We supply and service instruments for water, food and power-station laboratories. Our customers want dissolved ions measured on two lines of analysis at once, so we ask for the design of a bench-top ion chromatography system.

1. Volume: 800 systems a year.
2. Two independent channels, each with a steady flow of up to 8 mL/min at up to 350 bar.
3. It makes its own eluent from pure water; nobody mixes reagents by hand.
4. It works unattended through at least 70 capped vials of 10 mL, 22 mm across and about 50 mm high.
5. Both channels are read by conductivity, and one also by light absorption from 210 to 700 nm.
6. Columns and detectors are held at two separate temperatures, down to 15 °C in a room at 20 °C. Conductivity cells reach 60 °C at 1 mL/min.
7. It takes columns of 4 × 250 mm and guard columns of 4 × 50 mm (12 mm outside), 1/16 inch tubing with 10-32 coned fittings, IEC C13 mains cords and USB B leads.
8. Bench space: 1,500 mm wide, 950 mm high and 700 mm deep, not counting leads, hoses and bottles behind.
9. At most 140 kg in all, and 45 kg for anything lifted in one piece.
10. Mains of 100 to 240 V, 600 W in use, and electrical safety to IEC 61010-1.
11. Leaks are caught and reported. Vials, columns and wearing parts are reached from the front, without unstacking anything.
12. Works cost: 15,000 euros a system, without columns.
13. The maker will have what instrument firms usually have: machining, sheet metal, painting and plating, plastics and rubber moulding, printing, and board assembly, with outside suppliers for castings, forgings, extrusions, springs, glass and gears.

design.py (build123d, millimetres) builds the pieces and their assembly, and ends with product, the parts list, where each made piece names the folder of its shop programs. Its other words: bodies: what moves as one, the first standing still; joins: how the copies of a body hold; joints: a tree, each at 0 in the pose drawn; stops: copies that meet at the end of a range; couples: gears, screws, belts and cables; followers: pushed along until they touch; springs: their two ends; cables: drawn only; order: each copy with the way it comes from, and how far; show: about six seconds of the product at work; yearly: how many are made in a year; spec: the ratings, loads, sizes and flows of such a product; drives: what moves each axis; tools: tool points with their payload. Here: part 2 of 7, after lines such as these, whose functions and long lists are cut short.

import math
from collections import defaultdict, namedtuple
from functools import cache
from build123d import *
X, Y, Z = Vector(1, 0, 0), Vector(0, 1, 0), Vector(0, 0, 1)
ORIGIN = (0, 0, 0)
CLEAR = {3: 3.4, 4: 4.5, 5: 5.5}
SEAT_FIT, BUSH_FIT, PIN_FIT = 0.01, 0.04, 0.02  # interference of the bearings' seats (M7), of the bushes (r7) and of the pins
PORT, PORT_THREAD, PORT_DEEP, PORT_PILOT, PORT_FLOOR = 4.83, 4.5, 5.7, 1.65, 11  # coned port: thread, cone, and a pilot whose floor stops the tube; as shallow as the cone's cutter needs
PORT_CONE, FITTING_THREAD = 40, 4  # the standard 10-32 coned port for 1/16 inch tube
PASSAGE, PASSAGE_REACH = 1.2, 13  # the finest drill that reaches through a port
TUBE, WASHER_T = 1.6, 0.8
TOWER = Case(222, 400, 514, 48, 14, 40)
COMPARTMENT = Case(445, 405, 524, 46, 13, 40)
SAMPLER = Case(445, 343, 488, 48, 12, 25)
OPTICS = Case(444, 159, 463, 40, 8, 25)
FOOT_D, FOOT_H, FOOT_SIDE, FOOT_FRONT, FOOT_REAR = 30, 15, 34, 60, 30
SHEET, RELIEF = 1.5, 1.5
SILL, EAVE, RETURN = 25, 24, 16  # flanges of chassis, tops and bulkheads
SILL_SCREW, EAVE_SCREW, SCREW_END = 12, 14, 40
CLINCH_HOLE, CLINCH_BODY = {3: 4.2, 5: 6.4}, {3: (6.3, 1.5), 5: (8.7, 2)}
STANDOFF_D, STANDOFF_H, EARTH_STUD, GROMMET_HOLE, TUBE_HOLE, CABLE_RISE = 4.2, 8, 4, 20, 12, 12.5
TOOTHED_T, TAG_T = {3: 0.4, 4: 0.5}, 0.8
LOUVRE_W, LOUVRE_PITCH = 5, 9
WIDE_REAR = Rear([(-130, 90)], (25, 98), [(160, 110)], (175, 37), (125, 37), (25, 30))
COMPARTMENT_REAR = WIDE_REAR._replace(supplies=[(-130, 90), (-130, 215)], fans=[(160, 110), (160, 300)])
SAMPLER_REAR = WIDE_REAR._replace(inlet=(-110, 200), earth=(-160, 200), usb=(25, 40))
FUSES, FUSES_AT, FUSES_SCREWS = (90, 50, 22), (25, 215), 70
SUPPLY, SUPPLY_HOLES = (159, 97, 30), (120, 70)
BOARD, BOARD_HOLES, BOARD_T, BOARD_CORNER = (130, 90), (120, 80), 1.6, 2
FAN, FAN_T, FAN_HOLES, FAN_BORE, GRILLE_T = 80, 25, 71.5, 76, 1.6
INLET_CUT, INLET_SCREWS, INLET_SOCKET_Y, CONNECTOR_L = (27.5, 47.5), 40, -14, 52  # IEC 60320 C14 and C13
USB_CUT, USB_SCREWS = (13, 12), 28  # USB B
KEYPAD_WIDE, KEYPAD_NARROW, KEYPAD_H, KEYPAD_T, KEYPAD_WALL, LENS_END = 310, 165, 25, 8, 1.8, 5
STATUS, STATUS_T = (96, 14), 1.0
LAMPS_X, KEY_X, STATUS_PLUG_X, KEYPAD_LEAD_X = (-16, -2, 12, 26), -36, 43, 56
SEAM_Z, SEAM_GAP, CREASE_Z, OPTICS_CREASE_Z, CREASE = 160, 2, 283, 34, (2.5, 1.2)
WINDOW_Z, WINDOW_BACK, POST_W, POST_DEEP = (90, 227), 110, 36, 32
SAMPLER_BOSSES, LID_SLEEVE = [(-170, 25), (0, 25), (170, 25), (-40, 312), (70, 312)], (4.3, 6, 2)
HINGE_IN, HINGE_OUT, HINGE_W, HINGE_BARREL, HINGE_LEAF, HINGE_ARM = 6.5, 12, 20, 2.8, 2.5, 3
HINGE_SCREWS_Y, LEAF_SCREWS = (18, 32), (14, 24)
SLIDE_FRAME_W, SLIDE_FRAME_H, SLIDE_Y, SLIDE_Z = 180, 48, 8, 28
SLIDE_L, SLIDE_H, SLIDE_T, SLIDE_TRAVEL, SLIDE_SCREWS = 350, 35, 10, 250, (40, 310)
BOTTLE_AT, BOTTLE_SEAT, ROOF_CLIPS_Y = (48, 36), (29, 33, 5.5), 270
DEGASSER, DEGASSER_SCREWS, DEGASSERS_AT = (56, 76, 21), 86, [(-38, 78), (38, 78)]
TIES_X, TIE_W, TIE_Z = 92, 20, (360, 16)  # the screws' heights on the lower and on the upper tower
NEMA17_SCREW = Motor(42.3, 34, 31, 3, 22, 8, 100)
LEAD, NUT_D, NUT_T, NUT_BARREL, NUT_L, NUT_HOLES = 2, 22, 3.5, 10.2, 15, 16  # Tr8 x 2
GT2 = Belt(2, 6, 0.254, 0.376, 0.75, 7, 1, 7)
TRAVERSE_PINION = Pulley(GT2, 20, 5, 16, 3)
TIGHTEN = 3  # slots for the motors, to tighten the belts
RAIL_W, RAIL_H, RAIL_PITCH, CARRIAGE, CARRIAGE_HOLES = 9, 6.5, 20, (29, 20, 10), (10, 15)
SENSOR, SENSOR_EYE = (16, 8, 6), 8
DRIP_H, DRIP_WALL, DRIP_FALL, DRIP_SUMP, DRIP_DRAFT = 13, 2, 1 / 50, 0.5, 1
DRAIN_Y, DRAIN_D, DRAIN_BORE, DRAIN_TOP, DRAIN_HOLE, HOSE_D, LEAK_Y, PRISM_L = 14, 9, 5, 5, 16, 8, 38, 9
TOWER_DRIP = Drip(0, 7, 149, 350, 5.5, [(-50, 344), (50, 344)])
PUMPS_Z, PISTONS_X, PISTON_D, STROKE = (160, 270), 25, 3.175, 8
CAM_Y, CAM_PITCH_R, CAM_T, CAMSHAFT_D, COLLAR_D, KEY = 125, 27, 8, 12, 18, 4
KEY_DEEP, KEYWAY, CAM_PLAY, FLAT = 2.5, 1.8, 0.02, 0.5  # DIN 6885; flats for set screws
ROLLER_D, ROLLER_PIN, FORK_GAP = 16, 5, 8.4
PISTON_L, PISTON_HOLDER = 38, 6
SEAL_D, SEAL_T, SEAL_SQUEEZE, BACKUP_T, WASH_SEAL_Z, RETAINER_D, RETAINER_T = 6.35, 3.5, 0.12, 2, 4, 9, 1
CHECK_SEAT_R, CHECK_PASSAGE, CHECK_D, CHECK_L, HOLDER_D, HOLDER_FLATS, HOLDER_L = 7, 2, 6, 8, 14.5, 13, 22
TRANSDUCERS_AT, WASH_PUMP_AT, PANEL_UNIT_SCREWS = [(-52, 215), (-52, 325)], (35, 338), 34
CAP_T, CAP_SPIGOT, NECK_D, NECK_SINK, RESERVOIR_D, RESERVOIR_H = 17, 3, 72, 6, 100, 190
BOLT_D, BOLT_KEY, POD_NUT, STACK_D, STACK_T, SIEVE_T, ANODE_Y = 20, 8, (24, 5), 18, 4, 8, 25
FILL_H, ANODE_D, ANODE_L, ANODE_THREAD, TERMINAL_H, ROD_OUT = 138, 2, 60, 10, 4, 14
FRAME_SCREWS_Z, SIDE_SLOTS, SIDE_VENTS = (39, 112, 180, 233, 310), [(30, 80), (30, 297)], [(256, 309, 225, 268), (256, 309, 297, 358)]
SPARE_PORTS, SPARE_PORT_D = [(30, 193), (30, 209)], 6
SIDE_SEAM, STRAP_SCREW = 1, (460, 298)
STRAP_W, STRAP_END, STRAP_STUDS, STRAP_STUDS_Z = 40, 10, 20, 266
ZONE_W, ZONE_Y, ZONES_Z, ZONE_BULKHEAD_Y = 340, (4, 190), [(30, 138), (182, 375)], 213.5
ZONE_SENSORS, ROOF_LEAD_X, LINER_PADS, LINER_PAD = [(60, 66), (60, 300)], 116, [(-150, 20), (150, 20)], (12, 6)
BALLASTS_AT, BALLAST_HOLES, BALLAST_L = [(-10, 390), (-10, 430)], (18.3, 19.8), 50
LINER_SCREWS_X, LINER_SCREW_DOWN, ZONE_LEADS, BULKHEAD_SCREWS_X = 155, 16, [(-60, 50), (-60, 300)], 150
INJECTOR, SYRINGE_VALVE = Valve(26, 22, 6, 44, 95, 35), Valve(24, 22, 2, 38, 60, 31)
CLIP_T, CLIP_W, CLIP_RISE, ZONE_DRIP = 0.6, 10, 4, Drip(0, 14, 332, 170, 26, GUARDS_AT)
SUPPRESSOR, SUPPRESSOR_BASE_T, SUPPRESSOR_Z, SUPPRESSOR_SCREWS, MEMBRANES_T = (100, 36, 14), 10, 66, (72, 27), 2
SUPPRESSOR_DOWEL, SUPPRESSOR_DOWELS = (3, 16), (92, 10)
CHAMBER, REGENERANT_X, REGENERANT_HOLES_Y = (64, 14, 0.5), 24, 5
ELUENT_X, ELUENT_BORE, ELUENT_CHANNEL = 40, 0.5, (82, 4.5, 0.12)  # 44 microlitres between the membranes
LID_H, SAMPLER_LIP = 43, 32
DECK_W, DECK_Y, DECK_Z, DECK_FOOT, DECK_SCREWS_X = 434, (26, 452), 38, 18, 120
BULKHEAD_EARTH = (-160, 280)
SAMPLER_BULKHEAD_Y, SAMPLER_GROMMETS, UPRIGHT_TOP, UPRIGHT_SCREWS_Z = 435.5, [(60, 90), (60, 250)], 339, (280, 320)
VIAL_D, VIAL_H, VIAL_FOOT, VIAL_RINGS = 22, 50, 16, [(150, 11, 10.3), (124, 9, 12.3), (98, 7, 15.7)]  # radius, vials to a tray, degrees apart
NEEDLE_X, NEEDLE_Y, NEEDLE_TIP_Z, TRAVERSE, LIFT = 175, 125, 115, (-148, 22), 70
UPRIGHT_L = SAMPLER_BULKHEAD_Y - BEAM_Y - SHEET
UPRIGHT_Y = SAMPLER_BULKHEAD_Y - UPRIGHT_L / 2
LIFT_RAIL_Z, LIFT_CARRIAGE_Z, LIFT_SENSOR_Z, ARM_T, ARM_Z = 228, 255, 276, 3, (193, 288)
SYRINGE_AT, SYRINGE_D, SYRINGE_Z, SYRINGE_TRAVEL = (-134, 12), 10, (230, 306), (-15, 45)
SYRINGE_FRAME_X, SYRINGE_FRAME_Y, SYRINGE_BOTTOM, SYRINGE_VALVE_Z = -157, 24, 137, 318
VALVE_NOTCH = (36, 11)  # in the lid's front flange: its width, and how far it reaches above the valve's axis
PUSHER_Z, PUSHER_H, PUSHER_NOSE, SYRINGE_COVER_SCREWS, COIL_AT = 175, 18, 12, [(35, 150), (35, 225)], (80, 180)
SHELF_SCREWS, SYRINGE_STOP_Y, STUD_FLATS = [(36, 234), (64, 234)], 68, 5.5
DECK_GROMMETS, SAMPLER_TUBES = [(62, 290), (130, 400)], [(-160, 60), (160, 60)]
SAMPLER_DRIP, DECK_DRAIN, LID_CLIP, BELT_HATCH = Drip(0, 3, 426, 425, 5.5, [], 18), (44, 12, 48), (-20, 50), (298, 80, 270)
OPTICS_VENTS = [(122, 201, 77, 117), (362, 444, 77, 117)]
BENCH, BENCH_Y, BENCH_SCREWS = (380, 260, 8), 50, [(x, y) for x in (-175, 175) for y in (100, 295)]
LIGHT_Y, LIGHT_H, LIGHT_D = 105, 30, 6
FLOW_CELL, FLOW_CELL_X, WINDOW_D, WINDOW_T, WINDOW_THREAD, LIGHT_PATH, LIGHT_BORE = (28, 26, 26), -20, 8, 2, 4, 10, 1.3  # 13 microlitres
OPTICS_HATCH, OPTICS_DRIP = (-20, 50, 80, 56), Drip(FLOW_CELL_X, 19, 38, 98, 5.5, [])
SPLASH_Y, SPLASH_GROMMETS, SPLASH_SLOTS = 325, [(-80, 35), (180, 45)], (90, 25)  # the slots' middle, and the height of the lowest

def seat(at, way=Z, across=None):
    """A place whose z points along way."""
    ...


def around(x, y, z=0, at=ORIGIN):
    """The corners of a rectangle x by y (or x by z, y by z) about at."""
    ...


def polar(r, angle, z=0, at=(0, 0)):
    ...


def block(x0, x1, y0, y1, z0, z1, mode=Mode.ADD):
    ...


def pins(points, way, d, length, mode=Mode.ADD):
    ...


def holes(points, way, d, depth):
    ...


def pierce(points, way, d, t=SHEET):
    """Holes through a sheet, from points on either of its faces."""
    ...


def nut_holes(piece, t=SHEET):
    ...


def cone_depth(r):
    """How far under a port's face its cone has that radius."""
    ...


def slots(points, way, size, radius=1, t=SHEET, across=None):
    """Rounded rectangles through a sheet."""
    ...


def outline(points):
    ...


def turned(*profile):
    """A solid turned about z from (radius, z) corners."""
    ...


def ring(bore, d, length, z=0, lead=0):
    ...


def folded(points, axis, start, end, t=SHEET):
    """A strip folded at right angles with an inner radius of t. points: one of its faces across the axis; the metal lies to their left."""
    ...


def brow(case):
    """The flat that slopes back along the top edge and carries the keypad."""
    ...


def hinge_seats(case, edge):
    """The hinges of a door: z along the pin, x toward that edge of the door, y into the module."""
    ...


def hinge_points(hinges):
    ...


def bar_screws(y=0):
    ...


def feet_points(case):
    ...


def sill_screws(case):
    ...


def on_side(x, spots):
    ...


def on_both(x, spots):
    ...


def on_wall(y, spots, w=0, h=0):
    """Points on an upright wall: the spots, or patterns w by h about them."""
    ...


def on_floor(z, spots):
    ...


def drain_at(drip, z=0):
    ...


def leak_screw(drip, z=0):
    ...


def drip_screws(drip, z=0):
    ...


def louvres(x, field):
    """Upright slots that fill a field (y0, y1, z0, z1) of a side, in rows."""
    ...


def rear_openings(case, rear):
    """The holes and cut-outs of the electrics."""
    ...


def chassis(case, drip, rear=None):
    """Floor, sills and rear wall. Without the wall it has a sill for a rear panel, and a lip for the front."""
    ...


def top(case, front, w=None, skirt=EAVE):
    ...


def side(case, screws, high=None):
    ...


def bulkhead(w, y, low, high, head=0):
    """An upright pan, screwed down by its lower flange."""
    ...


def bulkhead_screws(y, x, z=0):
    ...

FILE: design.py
def make_stack_tie():
    """Ties the pump's rear wall to the generator's, so that the pump can't tip while its carrier is out."""
    low, high = TIE_Z[0], TOWER.h + FOOT_H + TIE_Z[1]
    with BuildPart() as tie:
        block(-TIE_W / 2, TIE_W / 2, TOWER.d, TOWER.d + SHEET, low - TIE_W / 2, high + TIE_W / 2)
        fillet(tie.edges().filter_by(Axis.Y), 4)
        pierce([(0, TOWER.d, low)], Y, CLEAR[3])
        slots([(0, TOWER.d, high)], Y, (CLEAR[3] + 3, CLEAR[3]), CLEAR[3] / 2, across=Z)
    return tie.part


def make_compartment_chassis():
    with BuildPart() as sheet:
        add(chassis(COMPARTMENT, ZONE_DRIP, COMPARTMENT_REAR))
        pierce(on_wall(COMPARTMENT.d, [FUSES_AT], FUSES_SCREWS), Y, CLEAR[3])
        nut_holes("Compartment chassis")
        pierce(hinge_points(hinge_seats(COMPARTMENT, "bottom")) + bulkhead_screws(ZONE_BULKHEAD_Y, BULKHEAD_SCREWS_X), Z, CLEAR[3])
    return sheet.part


def make_compartment_top():
    """Its skirts come down to the sides, level with the upper door's crease."""
    half = COMPARTMENT.w / 2
    with BuildPart() as sheet:
        add(top(COMPARTMENT, 0, COMPARTMENT.w, COMPARTMENT.h - CREASE_Z))
        for x in (-half, half - SHEET):
            block(x, x + SHEET, 0, COMPARTMENT.d, CREASE_Z, COMPARTMENT.h - 2 * SHEET - RELIEF)
        nut_holes("Compartment top")
        pierce(hinge_points(hinge_seats(COMPARTMENT, "top")) + bulkhead_screws(ZONE_BULKHEAD_Y, BULKHEAD_SCREWS_X, COMPARTMENT.h), Z, CLEAR[3])
        pierce(on_both(half, [frame_screws()[-1], STRAP_SCREW]), X, CLEAR[3])
        pierce(on_both(half, SIDE_SLOTS[1:]), X, TUBE_HOLE)
        for x in (-half, half):
            louvres(x, SIDE_VENTS[1])
    return sheet.part


def frame_screws():
    return [(RETURN - 6, z) for z in FRAME_SCREWS_Z]


def strap_studs(x):
    return on_side(x, [(STRAP_SCREW[0] + s * STRAP_STUDS / 2, STRAP_STUDS_Z) for s in (-1, 1)])


def make_compartment_side():
    with BuildPart() as sheet:
        add(side(COMPARTMENT, frame_screws()[:-1], CREASE_Z - SIDE_SEAM))
        pierce(on_side(0, SIDE_SLOTS[:1]), X, TUBE_HOLE)
        pierce(strap_studs(0), X, EARTH_STUD)
        louvres(0, SIDE_VENTS[0])
    return sheet.part


def make_compartment_ported_side():
    """It faces the towers, and has two spare ports for tubing."""
    with BuildPart() as sheet:
        add(make_compartment_side())
        pierce(on_side(0, SPARE_PORTS), X, SPARE_PORT_D)
    return sheet.part


def make_seam_strap():
    """Holds the top's skirt flush with the side, and earths it."""
    y, z = STRAP_SCREW
    with BuildPart() as strap:
        block(-SHEET / 2, SHEET / 2, y - STRAP_W / 2, y + STRAP_W / 2, STRAP_STUDS_Z - STRAP_END, z + STRAP_END)
        fillet(strap.edges().filter_by(Axis.X), 4)
        pierce(strap_studs(0), X, CLEAR[4])
        nut_holes("Seam strap")
    return strap.part


def hinge_gaps(case, edge):
    slots([(at.position.X, 0, case.h if edge == "top" else 0) for at in hinge_seats(case, edge)], Y, (HINGE_W + 2, 2 * HINGE_IN + 10), 2)


def make_compartment_frame():
    half = COMPARTMENT.w / 2 - SHEET
    with BuildPart() as sheet:
        add(folded([(-half, RETURN), (-half, 0), (half, 0), (half, RETURN)], "z", SILL + 2, COMPARTMENT.h - EAVE - 2))
        block(-half + 3 * SHEET, half - 3 * SHEET, 0, SHEET, SHEET, COMPARTMENT.h - SHEET)
        for low, high in ZONES_Z:
            slots([(0, 0, (low + high) / 2)], Y, (ZONE_W - 2 * SHEET, high - low - 2 * SHEET), 4)
        hinge_gaps(COMPARTMENT, "top")
        hinge_gaps(COMPARTMENT, "bottom")
        nut_holes("Compartment frame")
        pierce(bar_screws(), Y, CLEAR[4])
        slots([(ROOF_LEAD_X, 0, COMPARTMENT.h)], Y, (10, 22), 3)
    return sheet.part


def upright_screws(k):
    """Screws into the gantry's uprights: the lower row for the sides, the upper for the lid."""
    return [(UPRIGHT_Y + s * (UPRIGHT_L / 2 - SILL), UPRIGHT_SCREWS_Z[k]) for s in (-1, 1)]


def deck_screws(z, rise=0):
    """Front and rear in turn. The front foot stands higher, on the leak tray."""
    return [(x, y - DECK_FOOT + 7, z + high) for x in (-DECK_SCREWS_X, DECK_SCREWS_X) for y, high in zip(DECK_Y, (rise, 0))]


def make_sampler_chassis():
    with BuildPart() as sheet:
        add(chassis(SAMPLER, SAMPLER_DRIP))
        nut_holes("Sampler chassis")
        pierce(deck_screws(0), Z, CLEAR[3])
        pierce(on_floor(0, SAMPLER_TUBES), Z, TUBE_HOLE)
        slots([(0, BELT_HATCH[0], 0)], Z, BELT_HATCH[1:], 6)  # the carousel's belt is tightened and changed from below
        pierce(on_wall(0, SAMPLER_BOSSES[:3]), Y, CLEAR[4])
    return sheet.part


def rear_sill_screws(y):
    return on_wall(y, [(0, SILL_SCREW)], SAMPLER.w - 2 * SCREW_END)


def make_sampler_rear_panel():
    """It carries the electrics, and is screwed on after the leads have been plugged into its board."""
    half, back = SAMPLER.w / 2 - SHEET - 0.5, SAMPLER.d
    with BuildPart() as sheet:
        add(folded([(half, back - RETURN), (half, back), (-half, back), (-half, back - RETURN)], "z", SILL + 3, SAMPLER.h - LID_H - 3))
        block(3 * SHEET - half, half - 3 * SHEET, back - SHEET, back, 0, SAMPLER.h - 2 * SHEET)
        rear_openings(SAMPLER, SAMPLER_REAR)
        pierce(rear_sill_screws(back), Y, CLEAR[3])
        nut_holes("Sampler rear panel")
    return sheet.part


def make_sampler_lid():
    edge, wide = SAMPLER.h - LID_H, LID_SLEEVE[1] + 0.3
    with BuildPart() as sheet:
        add(top(SAMPLER, LID_H, SAMPLER.w, LID_H))
        nut_holes("Sampler lid")
        pierce(on_both(SAMPLER.w / 2, upright_screws(1)), X, CLEAR[3])
        for x, z in SAMPLER_BOSSES[3:]:  # the slots drop behind the heads of the front's upper screws
            slots([(x, 0, edge)], Y, (2 * (z - edge) + wide, wide), wide / 2, across=Z)
        pierce([(KEYPAD_LEAD_X, 0, brow(SAMPLER).origin.Z - 2)], Y, 10)
        slots([(SYRINGE_AT[0], 0, edge)], Y, (VALVE_NOTCH[0], 2 * (SYRINGE_VALVE_Z + VALVE_NOTCH[1] - edge)), 6)  # it drops over the syringe valve's tubes, which turn in the hollow of the front
    return sheet.part


def make_sampler_left_side():
    return side(SAMPLER, upright_screws(0), SAMPLER.h - LID_H - 1)


def make_sampler_right_side():
    with BuildPart() as sheet:
        add(make_sampler_left_side())
        slots([(0, 0, sum(WINDOW_Z) / 2)], X, (2 * WINDOW_BACK, WINDOW_Z[1] - WINDOW_Z[0] - 2), 4)
    return sheet.part


def make_sampler_bulkhead():
    with BuildPart() as sheet:
        add(bulkhead(SAMPLER.w - 2 * SHEET, SAMPLER_BULKHEAD_Y, DECK_Z, UPRIGHT_TOP))
        pierce(bulkhead_screws(SAMPLER_BULKHEAD_Y, BULKHEAD_SCREWS_X, DECK_Z), Z, CLEAR[3])
        pierce(beam_screws(SAMPLER_BULKHEAD_Y), Y, CLEAR[3])
        pierce(on_wall(SAMPLER_BULKHEAD_Y, SAMPLER_GROMMETS), Y, GROMMET_HOLE)
        pierce(on_wall(SAMPLER_BULKHEAD_Y, [BULKHEAD_EARTH]), Y, EARTH_STUD)
        slots([(120, SAMPLER_BULKHEAD_Y, 130 + k * LOUVRE_PITCH) for k in range(8)], Y, (120, LOUVRE_W), LOUVRE_W / 2)
    return sheet.part


def make_optics_chassis():
    with BuildPart() as sheet:
        add(chassis(OPTICS, OPTICS_DRIP, WIDE_REAR))
        pierce(hinge_points(hinge_seats(OPTICS, "bottom")) + bulkhead_screws(0, BULKHEAD_SCREWS_X) + bulkhead_screws(SPLASH_Y, BULKHEAD_SCREWS_X), Z, CLEAR[3])
        pierce(on_floor(0, BENCH_SCREWS), Z, STANDOFF_D)
        nut_holes("Optics chassis")
    return sheet.part


def make_optics_cover():
    half = OPTICS.w / 2
    with BuildPart() as sheet:
        add(folded([(half, 0), (half, OPTICS.h), (-half, OPTICS.h), (-half, 0)], "y", 0, OPTICS.d))
        pierce(on_both(half, sill_screws(OPTICS)), X, CLEAR[3])
        for x in (-half, half):
            for field in OPTICS_VENTS:
                louvres(x, field)
    return sheet.part


def make_splash_wall():
    """Keeps spray off the mains. The lamps' air passes through slots behind the spectrograph, which shields them from the flow cell."""
    x, z = SPLASH_SLOTS
    with BuildPart() as sheet:
        add(bulkhead(OPTICS.w - 4 * SHEET - 1, SPLASH_Y, SHEET, OPTICS.h - 2 * SHEET))
        nut_holes("Splash wall")
        pierce(on_wall(SPLASH_Y, SPLASH_GROMMETS), Y, GROMMET_HOLE)
        slots([(x, SPLASH_Y, z + k * LOUVRE_PITCH) for k in range(8)], Y, (120, LOUVRE_W), LOUVRE_W / 2)
    return sheet.part


def make_optics_bulkhead():
    half, high = OPTICS.w / 2 - 3 * SHEET, OPTICS.h - SHEET
    x, z, *size = OPTICS_HATCH
    with BuildPart() as sheet:
        add(folded([(RETURN, high), (0, high), (0, SHEET), (RETURN, SHEET)], "x", -BULKHEAD_SCREWS_X - 20, BULKHEAD_SCREWS_X + 20))
        block(-half, half, 0, SHEET, 4 * SHEET, high - 3 * SHEET)
        hinge_gaps(OPTICS, "bottom")
        nut_holes("Optics bulkhead")
        slots([(x, 0, z)], Y, size, 4)
        pierce([(BULKHEAD_SCREWS_X, 0, SILL)], Y, GROMMET_HOLE)
    return sheet.part


# ---------------------------------------------------------------- bought parts

SCREW_HEADS = {("ISO7380", 3): (5.7, 1.65, 2), ("ISO4762", 3): (5.5, 3, 2.5), ("ISO4762", 4): (7, 4, 3), ("ISO4762", 5): (8.5, 5, 4), ("TAPPING", 2.9): (5.5, 2.4, 2), ("TAPPING", 4.2): (8, 3.4, 3), ("TAPPING", 5.5): (10.4, 4.5, 3)}


def make_screw(kind, d, length):
    across, high, key = SCREW_HEADS[kind, d]
    tip = [(0.1 * d, -length), (d / 2, 0.8 * d - length)] if kind == "TAPPING" else [(0.38 * d, -length), (d / 2, 0.12 * d - length)]
    crown = {"ISO4762": [(0.5, 0.9), (0.45, 1)], "ISO7380": [(0.5, 0.15), (0.45, 0.42), (0.24, 1)], "TAPPING": [(0.5, 0.55), (0.33, 1)]}[kind]
    with BuildPart() as screw:
        turned((0, -length), *tip, (d / 2, 0), (across / 2, 0), *[(r * across, z * high) for r, z in crown], (0, high))
        with BuildSketch(Plane.XY.offset(high)):
            RegularPolygon(key / 2, 6, major_radius=False)
        extrude(amount=-0.55 * high, mode=Mode.SUBTRACT)
    return screw.part


def make_set_screw(d, length):
    with BuildPart() as screw:
        turned((0, -length), (0.38 * d, -length), (d / 2, 0.12 * d - length), (d / 2, 0), (0, 0))
        with BuildSketch():
            RegularPolygon(d / 4, 6, major_radius=False)
        extrude(amount=-2, mode=Mode.SUBTRACT)
    return screw.part


def make_ring(bore, d, length, lead=0):
    """Shims, washers, gaskets and standoffs."""
    with BuildPart() as part:
        ring(bore, d, length, lead=lead)
    return part.part


def make_bush(bore, d, length):
    return make_ring(bore, d + BUSH_FIT, length, 0.3)


def make_pin(d, length, z=0, lead=0.3):
    with BuildPart() as pin:
        turned((0, z), (d / 2 - lead, z), (d / 2, z + lead), (d / 2, z + length - lead), (d / 2 - lead, z + length), (0, z + length))
    return pin.part


def make_foot():
    with BuildPart() as foot:
        turned((0, -FOOT_H), (FOOT_D / 2 - 2, -FOOT_H), (FOOT_D / 2, 0), (2.5, 0), (2.5, 6), (0, 6))
    return foot.part


def make_clinch_nut(d):
    shank, (across, high) = CLINCH_HOLE[d] / 2, CLINCH_BODY[d]
    with BuildPart() as nut:
        turned((d / 2, -0.9), (shank, -0.9), (shank, 0), (across / 2, 0), (across / 2, high), (d / 2, high))
    return nut.part


def make_nut(d, across, high):
    """Hexagon nuts and spacers."""
    with BuildPart() as nut:
        with BuildSketch():
            RegularPolygon(across / 2, 6, major_radius=False)
            Circle(d / 2, mode=Mode.SUBTRACT)
        extrude(amount=high)
    return nut.part


def make_o_ring(bore, cord):
    with BuildPart() as seal:
        Torus((bore + cord) / 2, cord / 2)
    return seal.part


def make_cable_clip():
    """It sticks on at z = 0, and the cables run along x."""
    with BuildPart() as clip:
        block(-10, 10, -10, 10, 0, 1.5)
        block(-4, 4, -2, 2, 0, CABLE_RISE)
        pins([(-4, 0, CABLE_RISE)], X, 18, 8)
        holes([(-4, 0, CABLE_RISE)], X, 15, 8)
    return clip.part


def make_key_cap():
    """Its skirt stands on the board round the switch, and its button clears the stem by 0.25."""
    roof = KEYPAD_T - KEYPAD_WALL
    with BuildPart() as cap:
        turned((0, roof + 0.1), (2, roof + 0.1), (2, roof - 0.8), (6, roof - 0.8), (6, STATUS_T), (6.8, STATUS_T), (6.8, roof), (2.8, roof), (2.8, KEYPAD_T + 0.3), (0, KEYPAD_T + 0.3))
    return cap.part


def make_ballast():
    ears = around(*BALLAST_HOLES)[::3]
    with BuildPart() as resistor:
        block(-13.5, 13.5, -6.8, 6.8, 0, 14)
        for x, y, _ in ears:
            block(x - 4.3, x + 4.3, 0, 1.4 * y, 0, 2)
        pins([(-BALLAST_L / 2, 0, 7)], X, 2, BALLAST_L)
        holes(ears, Z, 3.2, 2)
    return resistor.part


def make_grommet(hole):
    r = hole / 2
    with BuildPart() as grommet:
        turned((r - 2, -2), (r + 1.5, -2), (r + 1.5, 0), (r, 0), (r, SHEET), (r + 1.2, SHEET), (r, SHEET + 2), (r - 2, SHEET + 2))
    return grommet.part


def make_supply():
    l, w, h = SUPPLY
    with BuildPart() as supply:
        block(-l / 2, l / 2, -w / 2, w / 2, 0, h)
        block(l / 2 - 17, l / 2, -w / 2, w / 2, 10, h, Mode.SUBTRACT)
        block(l / 2 - 15, l / 2 - 3, -34, 34, 10, 20)  # the terminal strip
        holes([(l / 2 - 9, 9.5 * k, 20) for k in range(-3, 4)], -Z, 6, 2)
        for k in range(9):
            block(12 * k - 62, 12 * k - 57, -36, 36, h - 1, h, Mode.SUBTRACT)
        holes(around(*SUPPLY_HOLES), Z, 3, 5)
    return supply.part


def fuse_terminals():
    """Six fused ways along the upper edge; plus and minus come in at the lower."""
    return [(12 * k - 30, 17, FUSES[2] - 8) for k in range(6)] + around(24, 0, at=(0, -17, FUSES[2] - 8))


def make_fuse_block():
    l, w, h = FUSES
    with BuildPart() as fuses:
        block(-l / 2, l / 2, -w / 2, w / 2, 0, h - 8)
        for x, _, z in fuse_terminals()[:6]:
            block(x - 2.5, x + 2.5, -9.5, 9.5, z, h)
        holes(fuse_terminals(), -Z, 6, 2)
        holes(around(FUSES_SCREWS, 0), Z, 3, 5)
    return fuses.part


def make_drain_elbow():
    """Its collar is pushed into the floor from below, and the hose leaves to the rear."""
    r = DRAIN_HOLE / 2
    with BuildPart() as elbow:
        turned((0, -12), (r + 2, -12), (r + 2, 0), (r + 0.1, 0), (r + 0.1, SHEET), (r - 2, SHEET), (r - 2, -10), (0, -10))
        pins([(0, r, -7)], Y, HOSE_D, 14)
        holes([(0, 0, -7)], Y, DRAIN_BORE, r + 14)
    return elbow.part


def make_inlet():
    w, h = INLET_CUT[0] / 2 - 0.2, INLET_CUT[1] / 2 - 0.2
    with BuildPart() as inlet:
        with BuildSketch():
            RectangleRounded(31, 51.5, 2)
            SlotOverall(INLET_SCREWS + 10, 12)
        extrude(amount=3)
        with BuildSketch():
            RectangleRounded(2 * w, 2 * h, 2)
        extrude(amount=-24)
        block(-12, 12, -22, -6, -12, 3, Mode.SUBTRACT)
        for x, y in ((-7, -16), (7, -16), (0, -12)):
            block(x - 1, x + 1, y - 2, y + 2, -12, 0)
            block(x - 0.4, x + 0.4, y - 2.4, y + 2.4, -32, -24)
        block(-10, 10, -3, 4, 3, 4)  # fuse drawer
        block(-9, 9, 8, 21, 3, 6)  # rocker
        holes(around(INLET_SCREWS, 0), Z, CLEAR[3], 3)
    return inlet.part


def make_cord_connector():
    with BuildPart() as connector:
        block(-11.8, 11.8, -7.8, 7.8, -15, 1)
        with BuildSketch(Plane.XY.offset(1)):
            RectangleRounded(28, 20, 4)
        extrude(amount=32, taper=6)
        pins([ORIGIN], Z, 11, CONNECTOR_L)
        for x, y in ((-7, -2), (7, -2), (0, 2)):
            block(x - 0.98, x + 0.98, y - 1.98, y + 1.98, -15, -2, Mode.SUBTRACT)  # the contacts grip the pins
    return connector.part


def make_usb_socket():
    w, h = USB_CUT[0] / 2 - 0.3, USB_CUT[1] / 2 - 0.3
    with BuildPart() as socket:
        with BuildSketch():
            SlotOverall(USB_SCREWS + 9, 10)
        extrude(amount=3)
        block(-w, w, -h, h, -20, 3)
        block(-4.2, 4.2, -3.9, 3.9, -6, 3, Mode.SUBTRACT)
        holes(around(USB_SCREWS, 0), Z, CLEAR[3], 3)
    return socket.part


def make_earth_tag():
    with BuildPart() as tag:
        ring(EARTH_STUD + 0.3, 8, TAG_T)
        block(-2, 2, 3, 9, 0, TAG_T)
        pins([(0, 7, 2)], Y, 4, 8)
    return tag.part


def make_fan():
    with BuildPart() as fan:
        with BuildSketch():
            RectangleRounded(FAN, FAN, 4)
            Circle(FAN_BORE / 2, mode=Mode.SUBTRACT)
        extrude(amount=FAN_T)
        pins([ORIGIN], Z, 35, FAN_T - 2)
        for turn in (0, 90):
            with Locations(Location((0, 0, 1.5), (0, 0, turn + 45))):
                Box(FAN_BORE + 1, 3, 3)
        for k in range(7):
            with Locations(Rot(0, 0, k * 360 / 7) * Location((26.5, 0, 14), (50, 0, 0))):
                Box(20, 17, 1.2)
        holes(around(FAN_HOLES, FAN_HOLES), Z, 4.3, FAN_T)
    return fan.part


def make_fan_grille():
    with BuildPart() as grille:
        with BuildSketch():
            for d in range(FAN_BORE + 2, 10, -14):
                Circle(d / 2)
                Circle(d / 2 - GRILLE_T, mode=Mode.SUBTRACT)
            for turn in (45, 135):
                Rectangle(FAN_HOLES * math.sqrt(2), GRILLE_T, turn)
            with GridLocations(FAN_HOLES, FAN_HOLES, 2, 2):
                Circle(4)
                Circle(CLEAR[4] / 2, mode=Mode.SUBTRACT)
        extrude(amount=GRILLE_T)
    return grille.part


def make_hinge_arm(swing):
    wall = HINGE_IN - SHEET
    with BuildPart() as arm:
        block(-1.5, wall, HINGE_OUT + 2, HINGE_OUT + HINGE_SCREWS_Y[1] + 6, -HINGE_W / 2, HINGE_W / 2)
        block(-1.5, HINGE_BARREL, 0, HINGE_OUT + 2, -HINGE_ARM / 2, HINGE_ARM / 2)
        pins([(0, 0, -HINGE_ARM / 2)], Z, 2 * HINGE_BARREL, HINGE_ARM)
        pins([(0, 0, -HINGE_W / 2)], Z, 3, HINGE_W)
        with Locations(Rot(0, 0, 180 + swing) * Pos(2.6, HINGE_LEAF / 2 + 0.75, 0)):
            Box(5.2, 1.5, HINGE_ARM)  # the stop
        holes([(wall, HINGE_OUT + y, 0) for y in HINGE_SCREWS_Y], -X, 3, wall + 1.5)
    return arm.part


def make_hinge_leaf():
    with BuildPart() as leaf:
        block(-LEAF_SCREWS[1] - 5, 0, -HINGE_LEAF / 2, HINGE_LEAF / 2, -HINGE_W / 2, HINGE_W / 2)
        pins([(0, 0, -HINGE_W / 2)], Z, 2 * HINGE_BARREL, HINGE_W)
        holes([(0, 0, -HINGE_ARM / 2 - 0.1)], Z, 7.2, HINGE_ARM + 0.2)
        holes([(0, 0, -HINGE_W / 2)], Z, 3.05, HINGE_W)
        pierce([(-x, 0, 0) for x in LEAF_SCREWS], Y, 3.2)
    return leaf.part


def make_slide_outer():
    """The rails run along x from their front end; z points from the frame to the carrier."""
    with BuildPart() as rail:
        block(0, SLIDE_L, -SLIDE_H / 2, SLIDE_H / 2, 0, SLIDE_T - 0.8)
        block(0, SLIDE_L - 1.2, 1.2 - SLIDE_H / 2, SLIDE_H / 2 - 1.2, 1.2, SLIDE_T, Mode.SUBTRACT)
        for s in (-1, 1):
            pins([(0, s * 14.6, 5.8)], X, 4, SLIDE_L - 1)  # the rows of balls
        block(0, 4, 5, 9, 0, 6)  # front stop
        pins([(x, 0, 0) for x in SLIDE_SCREWS], Z, 5, 3)
        holes([(x, 0, 0) for x in SLIDE_SCREWS], Z, 3, 3)
    return rail.part


def make_slide_inner():
    with BuildPart() as rail:
        block(0, SLIDE_L - 1.2, -13.6, 13.6, 3.2, SLIDE_T)
        block(0, SLIDE_L, -11.4, 11.4, 3.2, SLIDE_T - 1.2, Mode.SUBTRACT)
        holes([(0, s * 14.6, 5.8) for s in (-1, 1)], X, 4.1, SLIDE_L)
        block(SLIDE_TRAVEL + 4, SLIDE_TRAVEL + 8, 5, 9, 3.2, SLIDE_T)  # meets the front stop
        pins([(x, 0, SLIDE_T) for x in SLIDE_SCREWS], -Z, 5, 3)
        holes([(x, 0, SLIDE_T) for x in SLIDE_SCREWS], -Z, 3, 3)
    return rail.part


def motor_holes(motor, at=Location()):
    return [(at * Pos(p)).position for p in around(motor.holes, motor.holes)]


def motor_slots(motor, at, along, t=SHEET):
    for points, d in ((motor_holes(motor, at), CLEAR[motor.thread]), ([at.position], motor.pilot + 0.4)):
        slots(points, at.z_axis.direction, (d + TIGHTEN, d), d / 2, t, along)


def make_motor(motor):
    """The flange lies on z = 0, the shaft points up, the leads plug in at -y."""
    half = motor.side / 2
    with BuildPart() as case:
        for z0, z1, corner in ((-motor.length, 9 - motor.length, 3), (9 - motor.length, -8, 5), (-8, 0, 3)):
            with BuildSketch(Plane.XY.offset(z0)) as cap:
                Rectangle(motor.side, motor.side)
                chamfer(cap.vertices(), corner)
            extrude(amount=z1 - z0)
        pins([ORIGIN], Z, motor.pilot, 1.5)
        block(-8, 8, -half - 5, -half, 1 - motor.length, 8 - motor.length)
        holes([(0, 0, 2)], -Z, motor.shaft + 0.1, 10)
        holes([(0, 0, -8)], -Z, motor.pilot + 0.4, motor.length - 16)
        holes(motor_holes(motor), -Z, motor.thread, 7)
    return case.part


def make_rotor(motor):
    with BuildPart() as rotor:
        pins([(0, 0, -9)], Z, motor.shaft, motor.reach + 9)
        chamfer(rotor.edges().group_by(Axis.Z)[-1], 0.4)
        pins([(0, 0, -8.05)], -Z, motor.pilot, motor.length - 16.1)
        if motor != NEMA17_SCREW:
            block(motor.shaft / 2 - FLAT, motor.shaft, -5, 5, 4, motor.reach, Mode.SUBTRACT)
    return rotor.part


def make_lead_nut():
    with BuildPart() as nut:
        ring(NEMA17_SCREW.shaft, NUT_D, NUT_T)
        ring(NEMA17_SCREW.shaft, NUT_BARREL, NUT_L, NUT_T - NUT_L)
        holes([polar(NUT_HOLES / 2, a) for a in range(0, 360, 90)], Z, 3, NUT_T)
    return nut.part


def tip_radius(pulley):
    return pulley.teeth * pulley.belt.pitch / (2 * math.pi) - pulley.belt.land


def belt_line(belt):
    """From a pulley's hub end to the middle of its teeth."""
    return belt.hub + belt.flange + belt.face / 2


def make_pulley(pulley):
    belt, r = pulley.belt, tip_radius(pulley)
    with BuildPart() as wheel:
        with BuildSketch(Plane.XY.offset(belt.hub + belt.flange)):
            Circle(r)
            with PolarLocations(r - belt.groove + 0.3 * belt.pitch + 0.1, pulley.teeth):
                Circle(0.3 * belt.pitch + 0.1, mode=Mode.SUBTRACT)
        extrude(amount=belt.face)
        pins([(0, 0, belt.hub), (0, 0, belt.hub + belt.flange + belt.face)], Z, round(2 * r + 4), belt.flange)
        pins([ORIGIN], Z, pulley.hub, belt.hub)
        holes([ORIGIN], Z, pulley.bore, 2 * belt_line(belt))
        holes([(0, 0, belt.hub / 2)], X, pulley.screw, pulley.hub)
    return wheel.part


def make_belt(small, large, centres):
    """An endless belt round pulleys at the origin and along x; its teeth lie in the pulleys' grooves and are left out"""
    belt, r1, r2 = small.belt, tip_radius(small), tip_radius(large)
    lean = 90 + math.degrees(math.asin((r2 - r1) / centres))
    with BuildPart() as band:
        for grow, mode in ((belt.land + belt.back, Mode.ADD), (0, Mode.SUBTRACT)):
            with BuildSketch():
                with BuildLine():
                    first = ThreePointArc(*[polar(r1 + grow, a) for a in (lean, 180, -lean)])
                    second = ThreePointArc(*[polar(r2 + grow, a, 0, (centres, 0)) for a in (-lean, 0, lean)])
                    Line(first @ 1, second @ 0)
                    Line(second @ 1, first @ 0)
                make_face()
            extrude(amount=belt.width / 2, both=True, mode=mode)
    return band.part


def make_idler_stud():
    low = belt_line(GT2) + 1 - GT2.face / 2 - GT2.flange
    high = low + GT2.face + 2 * GT2.flange
    with BuildPart() as stud:
        turned((0, -4), (1.5, -4), (1.5, 0), (4.5, 0), (4.5, low - 0.05), (2.5, low - 0.05), (2.5, high + 0.05), (4, high + 0.05), (4, high + 1.5), (0, high + 1.5))
    return stud.part


def make_idler_wheel():
    low, r = belt_line(GT2) + 1 - GT2.face / 2, tip_radius(TRAVERSE_PINION)
    with BuildPart() as wheel:
        ring(5.05, 2 * r, GT2.face, low)
        for z in (low - GT2.flange, low + GT2.face):
            ring(5.05, round(2 * r + 4), GT2.flange, z)
    return wheel.part


def rail_holes(rail, at, z=0):
    return [(at * Pos(x, 0, z)).position for x in rail.screws]


def carriage_holes(at=Location(), rise=0):
    return [(at * Pos(p)).position for p in around(*CARRIAGE_HOLES, at=(0, 0, CARRIAGE[2] + rise))]


def make_rail(size):
    length = size.length
    row = range(size.screws[0], size.screws[-1] + 1, RAIL_PITCH)
    with BuildPart() as rail:
        block(-length / 2, length / 2, -RAIL_W / 2, RAIL_W / 2, 0, RAIL_H)
        holes([(-length / 2, s * RAIL_W / 2, 4.5) for s in (-1, 1)], X, 1.6, length)
        holes([(x, 0, 0) for x in row], Z, 3.5, RAIL_H)
        holes([(x, 0, 3) for x in row], Z, 6, RAIL_H)
    return rail.part


def make_carriage():
    l, w, h = CARRIAGE
    with BuildPart() as carriage:
        block(-l / 2, l / 2, -w / 2, w / 2, 2, h)
        block(-l / 2, l / 2, -RAIL_W / 2 - 0.05, RAIL_W / 2 + 0.05, 0, RAIL_H + 0.3, Mode.SUBTRACT)
        pins([(-l / 2, s * RAIL_W / 2, 4.5) for s in (-1, 1)], X, 1.54, l)  # the rows of balls
        holes(carriage_holes(), -Z, 3, 4)
    return carriage.part


def make_sensor():
    """The screw hole lies at the origin, the eye beside it along x, looking up."""
    l, w, h = SENSOR
    with BuildPart() as sensor:
        block(-4, l - 4, -w / 2, w / 2, 0, 2)
        block(4, l - 4, -w / 2, w / 2, 2, h)
        holes([ORIGIN], Z, 3.2, 2)
        holes([(SENSOR_EYE, 0, h)], -Z, 4, 0.6)
    return sensor.part


def make_leak_sensor():
    """Its prism hangs down beside the screw hole."""
    with BuildPart() as sensor:
        add(make_sensor())
        pins([(SENSOR_EYE, 0, 0)], -Z, 5, PRISM_L - 2.5)
        with Locations(seat((SENSOR_EYE, 0, 2.5 - PRISM_L), -Z)):
            Cone(2.5, 0.3, 2.5, align=(Align.CENTER, Align.CENTER, Align.MIN))
    return sensor.part


def valve_ports(valve, z=0):
    return [polar(8, 90 + k * 360 / valve.ports + 90 * (valve.ports == 2), z) for k in range(valve.ports)]


def make_valve(valve):
    """The drive lies behind the panel at z = 0, the head before it, with a nut in each port."""
    half = valve.side / 2
    with BuildPart() as body:
        block(-half, half, -half, half, -valve.drive, 0)
        chamfer(body.edges().filter_by(Axis.Z), 4)
        pins([ORIGIN], Z, valve.head, valve.long - 4)
        pins(valve_ports(valve, valve.long - 4), Z, 6, 4)
        holes(valve_ports(valve, valve.long), -Z, TUBE, 4)
        holes([(0, 0, -valve.drive)], Z, 6.05, valve.drive + 1)
        holes([(0, 0, 1)], Z, 16.1, 3.1)
        holes(around(valve.screws, 0), -Z, 3, 7)
        if valve == SYRINGE_VALVE:
            holes([(0, -valve.head / 2, SYRINGE_FRAME_Y + SHEET - SYRINGE_AT[1])], Y, 6.35, 7)
    return body.part


def make_valve_rotor(valve):
    with BuildPart() as rotor:
        pins([(0, 0, -valve.drive - 4)], Z, 6, valve.drive + 6)
        pins([(0, 0, 1.05)], Z, 16, 3)  # rotor seal
        block(0, 14, -2, 2, -valve.drive - 4, -valve.drive - 2)  # position flag
    return rotor.part


def make_fitting(flats_across=None):
    """Its nose has the port's cone, which closes it on the tube. The head is knurled, or a hexagon."""
    nose = [(r, -cone_depth(r)) for r in (0.95, 1.6)]
    with BuildPart() as nut:
        turned((TUBE / 2, nose[0][1]), *nose, (1.6, -FITTING_THREAD - 1), (1.9, -FITTING_THREAD), (PORT / 2, -FITTING_THREAD), (PORT / 2, 1), (3.5, 1), (4, 1.5), (4, 8), (TUBE / 2, 8))
        if flats_across:
            with BuildSketch():
                RegularPolygon(flats_across / 2, 6, major_radius=False)
            extrude(amount=PORT_FLOOR, both=True, mode=Mode.INTERSECT)
    return nut.part


def make_needle_port():
    with BuildPart() as port:
        add(make_fitting())
        holes([(0, 0, -PORT_FLOOR)], Z, TUBE + 0.1, 20)
        with Locations((0, 0, 6)):
            Cone(TUBE / 2, 3, 4, mode=Mode.SUBTRACT)
    return port.part


def make_syringe_barrel():
    long = SYRINGE_Z[1] - SYRINGE_Z[0]
    with BuildPart() as barrel:
        turned((2.3, 0), (SYRINGE_D / 2, 0), (SYRINGE_D / 2, long), (3.175, long), (3.175, long + 6), (0.5, long + 6), (0.5, long - 9), (2.3, long - 9))
    return barrel.part


def make_syringe_plunger():
    long = SYRINGE_Z[1] - 10.5 - PUSHER_Z - SYRINGE_TRAVEL[1]
    with BuildPart() as plunger:
        turned((0, 8), (1.5, 8), (1.5, 0), (4.5, 0), (4.5, 9), (2, 9), (2, long - 6), (2.28, long - 6), (2.28, long), (0, long))
    return plunger.part


def make_needle():
    long = ARM_Z[0] + ARM_T - NEEDLE_TIP_Z
    with BuildPart() as needle:
        turned((0.2, -long), (TUBE / 2, 2 - long), (TUBE / 2, -6), (2.5, -6), (2.5, 0), (4, 0), (4, 8), (0.2, 8))
    return needle.part

def make_vial():
    r, foot = VIAL_D / 2, VIAL_FOOT / 2 - 0.2
    with BuildPart() as vial:
        turned((0, -2), (foot, -2), (foot, 0), (r, 0), (r, VIAL_H), (3.5, VIAL_H), (3.5, VIAL_H - 2), (r - 1, VIAL_H - 2), (r - 1, 1.5), (0, 1.5))
    return vial.part


def make_bearing_inner(bore, d, width):
    return make_ring(bore, bore + 0.32 * (d - bore), width)


def make_bearing_outer(bore, d, width, flange=None):
    with BuildPart() as outer:
        ring(bore + 0.32 * (d - bore) + 0.1, d, width, lead=0.3)
        if flange:
            ring(d - 1, *flange)
    return outer.part


def make_roller_inner():
    with BuildPart() as inner:
        ring(ROLLER_PIN, 8.5, FORK_GAP - 0.1, 0.05 - FORK_GAP / 2)
        ring(8, 10, 2, -1)  # the balls' track
    return inner.part


def make_roller_outer():
    with BuildPart() as outer:
        ring(8.6, ROLLER_D, 7, -3.5, 0.3)
        pins([(0, 0, -1.05)], Z, 10.1, 2.1, Mode.SUBTRACT)
    return outer.part


def make_key():
    with BuildPart() as key:
        with BuildSketch():
            SlotOverall(CAM_T, KEY)
        extrude(amount=KEY)
    return key.part


def make_anode():
    """Screwed in from the dry side: its terminal bears at z = 0, and its tip points to -z."""
    r = ANODE_D / 2
    with BuildPart() as anode:
        turned((0, -ANODE_L), (r, -ANODE_L), (r, -ANODE_THREAD), (1.5, -ANODE_THREAD), (1.5, 0), (0, 0))
        with BuildSketch():
            RegularPolygon(2.25, 6, major_radius=False)
        extrude(amount=TERMINAL_H)
    return anode.part


def make_electrode(reach):
    """A rod that a port holds and seals like a tube; its thin tip goes on through the passage."""
    r, tip = TUBE / 2, PASSAGE / 2 - 0.05
    with BuildPart() as rod:
        turned((0, -reach), (tip, -reach), (tip, -PORT_FLOOR), (r, -PORT_FLOOR), (r, ROD_OUT), (0, ROD_OUT))
    return rod.part


def make_window_screw():
    """Hollow, so that the light passes; its nose holds the window on its seat."""
    nose = (FLOW_CELL[0] - LIGHT_PATH) / 2 - WINDOW_T
    with BuildPart() as screw:
        turned((2, -nose), (WINDOW_D / 2 - 0.2, -nose), (WINDOW_D / 2 - 0.2, -WINDOW_THREAD), (5, -WINDOW_THREAD), (5, 0), (2, 0))
        with BuildSketch():
            RegularPolygon(2.5, 6, major_radius=False)
        extrude(amount=-3, mode=Mode.SUBTRACT)
    return screw.part


def make_piston_seal():
    """The lips open toward the liquid, and are drawn as they spring apart."""
    inner, outer, heel, lip = PISTON_D / 2, SEAL_D / 2, 1.2, 0.45
    with BuildPart() as seal:
        turned((inner, 0), (outer + 0.04, 0), (outer + 0.04, heel), (outer + SEAL_SQUEEZE, SEAL_T - 0.6), (outer - 0.1, SEAL_T), (outer - lip, SEAL_T), (outer - lip, heel),
               (inner + lip, heel), (inner + lip, SEAL_T), (inner + 0.1, SEAL_T), (inner - SEAL_SQUEEZE, SEAL_T - 0.6), (inner, heel))
    return seal.part


def make_piston():
    with BuildPart() as piston:
        turned((0, -7), (2, -7), (2, 0), (3.5, 0), (3.5, PISTON_HOLDER), (PISTON_D / 2, PISTON_HOLDER), (PISTON_D / 2, PISTON_L - 0.3), (PISTON_D / 2 - 0.3, PISTON_L), (0, PISTON_L))
    return piston.part


def make_check_cartridge():
    with BuildPart() as cartridge:
        turned((0.5, 0), (CHECK_D / 2 - 0.05, 0), (CHECK_D / 2 - 0.05, CHECK_L), (0.5, CHECK_L), (0.5, 6), (1.4, 6), (1.4, 3), (0.5, 2))
    return cartridge.part


def make_panel_unit(d, long, behind):
    """A round unit that stands before a panel on two ears, with two tube ports: transducer, wash pump."""
    with BuildPart() as unit:
        with BuildSketch():
            SlotOverall(PANEL_UNIT_SCREWS + 9, 12)
        extrude(amount=2.5)
        pins([ORIGIN], Z, d, long)
        chamfer(unit.edges().group_by(Axis.Z)[-1], 1.5)
        pins([ORIGIN], -Z, 20, behind)
        pins(around(12, 0, at=(0, 0, long)), Z, 6, 6)
        holes(around(12, 0, at=(0, 0, long)), Z, TUBE, 6)
        holes(around(PANEL_UNIT_SCREWS, 0), Z, CLEAR[3], 2.5)
    return unit.part


def make_degasser():
    w, h, t = DEGASSER
    with BuildPart() as degasser:
        with BuildSketch():
            RectangleRounded(w, h, 4)
        extrude(amount=t)
        with BuildSketch():
            SlotOverall(DEGASSER_SCREWS + 9, 12, rotation=90)
        extrude(amount=2.5)
        pins(around(30, 40, at=(0, 0, t)), Z, 7, 6)
        holes(around(30, 40, at=(0, 0, t)), Z, TUBE, 6)
        holes(around(0, DEGASSER_SCREWS), Z, CLEAR[3], 2.5)
    return degasser.part


def make_bottle(d, high, neck):
    """A bottle that stands on its closed end, with a hole in its cap."""
    r = d / 2
    with BuildPart() as bottle:
        turned((0, 0), (r - 2, 0), (r, 2), (r, high - 18), (neck / 2, high - 10), (neck / 2, high), (2, high), (2, high - 2), (neck / 2 - 1.5, high - 2), (neck / 2 - 1.5, high - 11), (r - 1.5, high - 19), (r - 1.5, 2.5), (0, 2.5))
    return bottle.part


def make_reservoir():
    """The bottle stands on its mouth, and is drawn with its filling."""
    r, neck, high = RESERVOIR_D / 2, NECK_D / 2, RESERVOIR_H
    with BuildPart() as bottle:
        turned((0, 0), (neck, 0), (neck, 24), (r, 38), (r, high - 6), (r - 6, high), (6, high), (6, high + 4), (1, high + 4), (1, high - 1.5), (r - 6.6, high - 1.5), (r - 1.5, high - 6.6), (r - 1.5, FILL_H), (0, FILL_H))
        holes([ORIGIN], Z, NECK_D - 3, POD_NUT[1] + 3)
        holes([(0, ANODE_Y, 0)], Z, ANODE_D + 1, ANODE_L)
    return bottle.part


def regenerant_ports(d, long):
    return around(0, 0, long - 4, (-d / 2 - 7, 0, 0))


def make_column(d, long, regenerated=False):
    """A packed tube along z about its middle, with an end fitting and a nut at each end; a regenerant comes and goes at their sides."""
    half = [(d / 2, long / 2 - 8), (d / 2 + 1.5, long / 2 - 8), (d / 2 + 1.5, long / 2 + 4), (3.5, long / 2 + 4), (3.5, long / 2 + 10), (TUBE / 2, long / 2 + 10)]
    with BuildPart() as column:
        turned(*half, *[(r, -z) for r, z in half[::-1]])
        if regenerated:
            pins(regenerant_ports(d, long), X, 7, 8)
            holes(regenerant_ports(d, long), X, TUBE, 8)
    return column.part


def make_clip(d):
    """A spring clip on z = 0 for a tube along x."""
    r, middle = d / 2, CLIP_RISE + d / 2
    with BuildPart() as clip:
        pins([(-CLIP_W / 2, 0, middle)], X, d + 2 * CLIP_T, CLIP_W)
        block(-CLIP_W / 2, CLIP_W / 2, -3.5 - CLIP_T, 3.5 + CLIP_T, 0, middle)
        holes([(-CLIP_W / 2, 0, middle)], X, d - 0.1, CLIP_W)
        block(-CLIP_W / 2, CLIP_W / 2, -3.5, 3.5, CLIP_T, middle, Mode.SUBTRACT)
        block(-CLIP_W / 2, CLIP_W / 2, 0.6 - r, r - 0.6, middle, middle + d, Mode.SUBTRACT)
        holes([ORIGIN], Z, 3.2, CLIP_T)
    return clip.part


def make_slab(size):
    with BuildPart() as slab:
        Box(*size, align=(Align.CENTER, Align.CENTER, Align.MIN))
    return slab.part


def make_membrane_stack():
    with BuildPart() as stack:
        pins([ORIGIN], Z, STACK_D, STACK_T)
    return stack.part


def make_membranes():
    """The eluent is fed from above to the middle screen, between the membranes. The regenerant washes an electrode on each face, and passes through beside that screen."""
    long, wide, deep = ELUENT_CHANNEL
    with BuildPart() as pack:
        add(make_slab((*SUPPRESSOR[:2], MEMBRANES_T)))
        with BuildSketch(Plane.XY.offset(MEMBRANES_T / 2)):
            SlotOverall(long, wide)
        extrude(amount=deep / 2, both=True, mode=Mode.SUBTRACT)
        holes(around(2 * ELUENT_X, 0, at=(0, 0, MEMBRANES_T)), -Z, ELUENT_BORE, MEMBRANES_T / 2)
        holes(around(2 * REGENERANT_X, 0, at=(0, REGENERANT_HOLES_Y, 0)), Z, PASSAGE, MEMBRANES_T)
        holes(around(*SUPPRESSOR_SCREWS) + suppressor_clamps(), Z, CLEAR[3], MEMBRANES_T)
        holes(suppressor_dowels(), Z, SUPPRESSOR_DOWEL[0] + 0.05, MEMBRANES_T)
    return pack.part


def make_spacer_stud():
    long = ZONE_BULKHEAD_Y - ZONE_Y[1]
    with BuildPart() as spacer:
        with BuildSketch():
            RegularPolygon(STUD_FLATS / 2, 6, major_radius=False)
        extrude(amount=long)
        pins([ORIGIN], -Z, 3, 5)
        holes([(0, 0, long)], -Z, 3, 8)
    return spacer.part


def box_screws(size, at=ORIGIN):
    return around(size[0] - 20, size[1] - 20, at=at)[::3]


def make_boxed_unit(size, window=None):
    """A cased unit that is screwed down from below: spectrograph, lamp supply."""
    with BuildPart() as unit:
        add(make_slab(size))
        chamfer(unit.edges().filter_by(Axis.Z), 4)
        block(-15, 15, size[1] / 2, size[1] / 2 + 6, 14, 24)  # its socket
        holes(box_screws(size), Z, 4, 10)
        if window is not None:
            holes([(-size[0] / 2, window, LIGHT_H)], X, LIGHT_D, 12)
    return unit.part


def make_lamp(d, deep):
    """A lamp on a prealigned flange; its bulb points to -z."""
    with BuildPart() as lamp:
        turned((0, 2 - deep), (d / 2 - 3, 2 - deep), (d / 2 - 1, 5 - deep), (d / 2 - 1, -4), (d / 2 - 0.05, -4), (d / 2 - 0.05, 0), (d / 2 + 9, 0), (d / 2 + 9, 2.5), (d / 2 - 2, 2.5), (d / 2 - 2, 14), (0, 14))
        holes(around(0, d + 10), Z, CLEAR[3], 2.5)
    return lamp.part


# ---------------------------------------------------------------- circuit boards

def make_board(size=BOARD, screws=BOARD_HOLES):
    with BuildPart() as board:
        with BuildSketch():
            RectangleRounded(*size, BOARD_CORNER)
        extrude(amount=BOARD_T)
        holes(around(*screws), Z, 3.2, BOARD_T)
    return board.part


def make_status_board():
    with BuildPart() as board:
        with BuildSketch():
            RectangleRounded(*STATUS, BOARD_CORNER)
        extrude(amount=STATUS_T)
    return board.part


# ---------------------------------------------------------------- drip trays and tower carriers

def drip_prism(drip, inset, z0, z1):
    """A tray's outline, drafted from z0 to z1. The sampler's lies under the whole carousel, and has a bay for the belt."""
    (middle, wide, long), rearward = BELT_HATCH, math.copysign(1, z1 - z0)
    with BuildPart() as prism:
        with BuildSketch(Plane(seat((drip.x, drip.y + drip.l / 2, z0), Z * (z1 - z0)))) as plan:
            RectangleRounded(drip.w - 2 * inset, drip.l - 2 * inset, 6 - inset)
            if drip == SAMPLER_DRIP:
                with Locations((0, rearward * (middle + long / 2 - drip.y - drip.l / 2))):
                    RectangleRounded(wide + 2 * inset, 2 * (long + inset), 6 + inset, mode=Mode.SUBTRACT)
                fillet(plan.vertices().group_by(Axis.Y)[-1 if z1 > z0 else 0].sort_by(Axis.X)[1:3], 6 - inset)
        extrude(amount=abs(z1 - z0), taper=DRIP_DRAFT)
    return prism.part


def under_floor(drip, z):
    """What lies under the falling floor, which is z high at its lowest."""
    half = drip.w / 2
    with BuildPart() as wedge:
        section = outline([(-half, -2 * DRIP_H), (half, -2 * DRIP_H), (half, z + DRIP_FALL * half), (0, z), (-half, z + DRIP_FALL * half)])
        extrude(Pos(drip.x, drip.y, 0) * Plane.XZ.location * section, amount=drip.l + 1, dir=(0, 1, DRIP_FALL))
    return wedge.part


def chimneys(points, d, z0, z1, mode):
    """Bosses of diameter d at z0, drafted toward z1."""
    high = abs(z1 - z0)
    with Locations(*[seat((x, y, z0), Z * (z1 - z0)) for x, y, _ in points]):
        Cone(d / 2, d / 2 - high * math.tan(math.radians(DRIP_DRAFT)), high, align=(Align.CENTER, Align.CENTER, Align.MIN), mode=mode)


def drip_room(drip, above, bosses):
    """The room above or under a tray's floor. bosses: points and their bore."""
    z0, z1 = (0, drip.h + 1) if above else (drip.h + 1, 0)
    with BuildPart() as room:
        add(drip_prism(drip, DRIP_WALL, z1, z0))
        add(under_floor(drip, DRIP_SUMP + DRIP_WALL * above), mode=Mode.SUBTRACT if above else Mode.INTERSECT)
        for points, bore in bosses:
            chimneys(points, bore + 2 * DRIP_WALL + 0.4, z0, z1, Mode.SUBTRACT)
        chimneys([drain_at(drip)], DRAIN_D, *((0, DRAIN_TOP) if above else (DRAIN_TOP, -drip.spigot)), Mode.SUBTRACT)
        if not above:
            chimneys([drain_at(drip)], DRAIN_BORE + 0.5, -drip.spigot, DRAIN_TOP, Mode.ADD)
    return room.part


def drip_bosses(drip):
    """Screws and tubes pass the floor in chimneys that are as high as the rim."""
    if drip == SAMPLER_DRIP:
        return [(drip_screws(drip) + deck_screws(0)[::2], CLEAR[3]), (on_floor(0, SAMPLER_TUBES), TUBE_HOLE + 4)]
    return [(drip_screws(drip) + on_floor(0, column_clips() if drip == ZONE_DRIP else []), CLEAR[3])]


def make_drip_tray(drip):
    """It lies where it does in its module, with its underside on z = 0."""
    with BuildPart() as tray:
        add(drip_prism(drip, 0, 0, drip.h))
        chimneys([drain_at(drip)], DRAIN_D, DRAIN_TOP, -drip.spigot, Mode.ADD)
        for above in (True, False):
            add(drip_room(drip, above, drip_bosses(drip)), mode=Mode.SUBTRACT)
        for points, bore in drip_bosses(drip):
            chimneys(points, bore + 0.4, drip.h, 0, Mode.SUBTRACT)
        if drip.h > DRIP_H:  # the sensor sits as low in every tray
            holes([leak_screw(drip, DRIP_H)], Z, DRAIN_HOLE, drip.h)
        if drip == TOWER_DRIP:  # a level seat for the wash bottle
            add(make_ring(*BOTTLE_SEAT[:2], BOTTLE_SEAT[2] - 3).moved(Pos(*BOTTLE_AT, 3)))
    return tray.part


def slide_screws():
    return [(SLIDE_Y + y, SLIDE_Z) for y in SLIDE_SCREWS]


def make_slide_frame():
    half = SLIDE_FRAME_W / 2
    with BuildPart() as frame:
        add(folded([(-half, SLIDE_FRAME_H), (-half, SHEET), (half, SHEET), (half, SLIDE_FRAME_H)], "y", SLIDE_Y, SLIDE_Y + SLIDE_L))
        nut_holes("Slide frame")
        slots([(0, SLIDE_Y, SHEET)], Z, (2 * (drain_at(TOWER_DRIP)[1] - SLIDE_Y) + DRAIN_HOLE, DRAIN_HOLE), DRAIN_HOLE / 2, across=Y)
        pierce(on_floor(SHEET, [p[:2] for p in feet_points(TOWER)[:2]]), Z, 11)
        pierce(on_both(half, slide_screws()), X, CLEAR[3])
    return frame.part
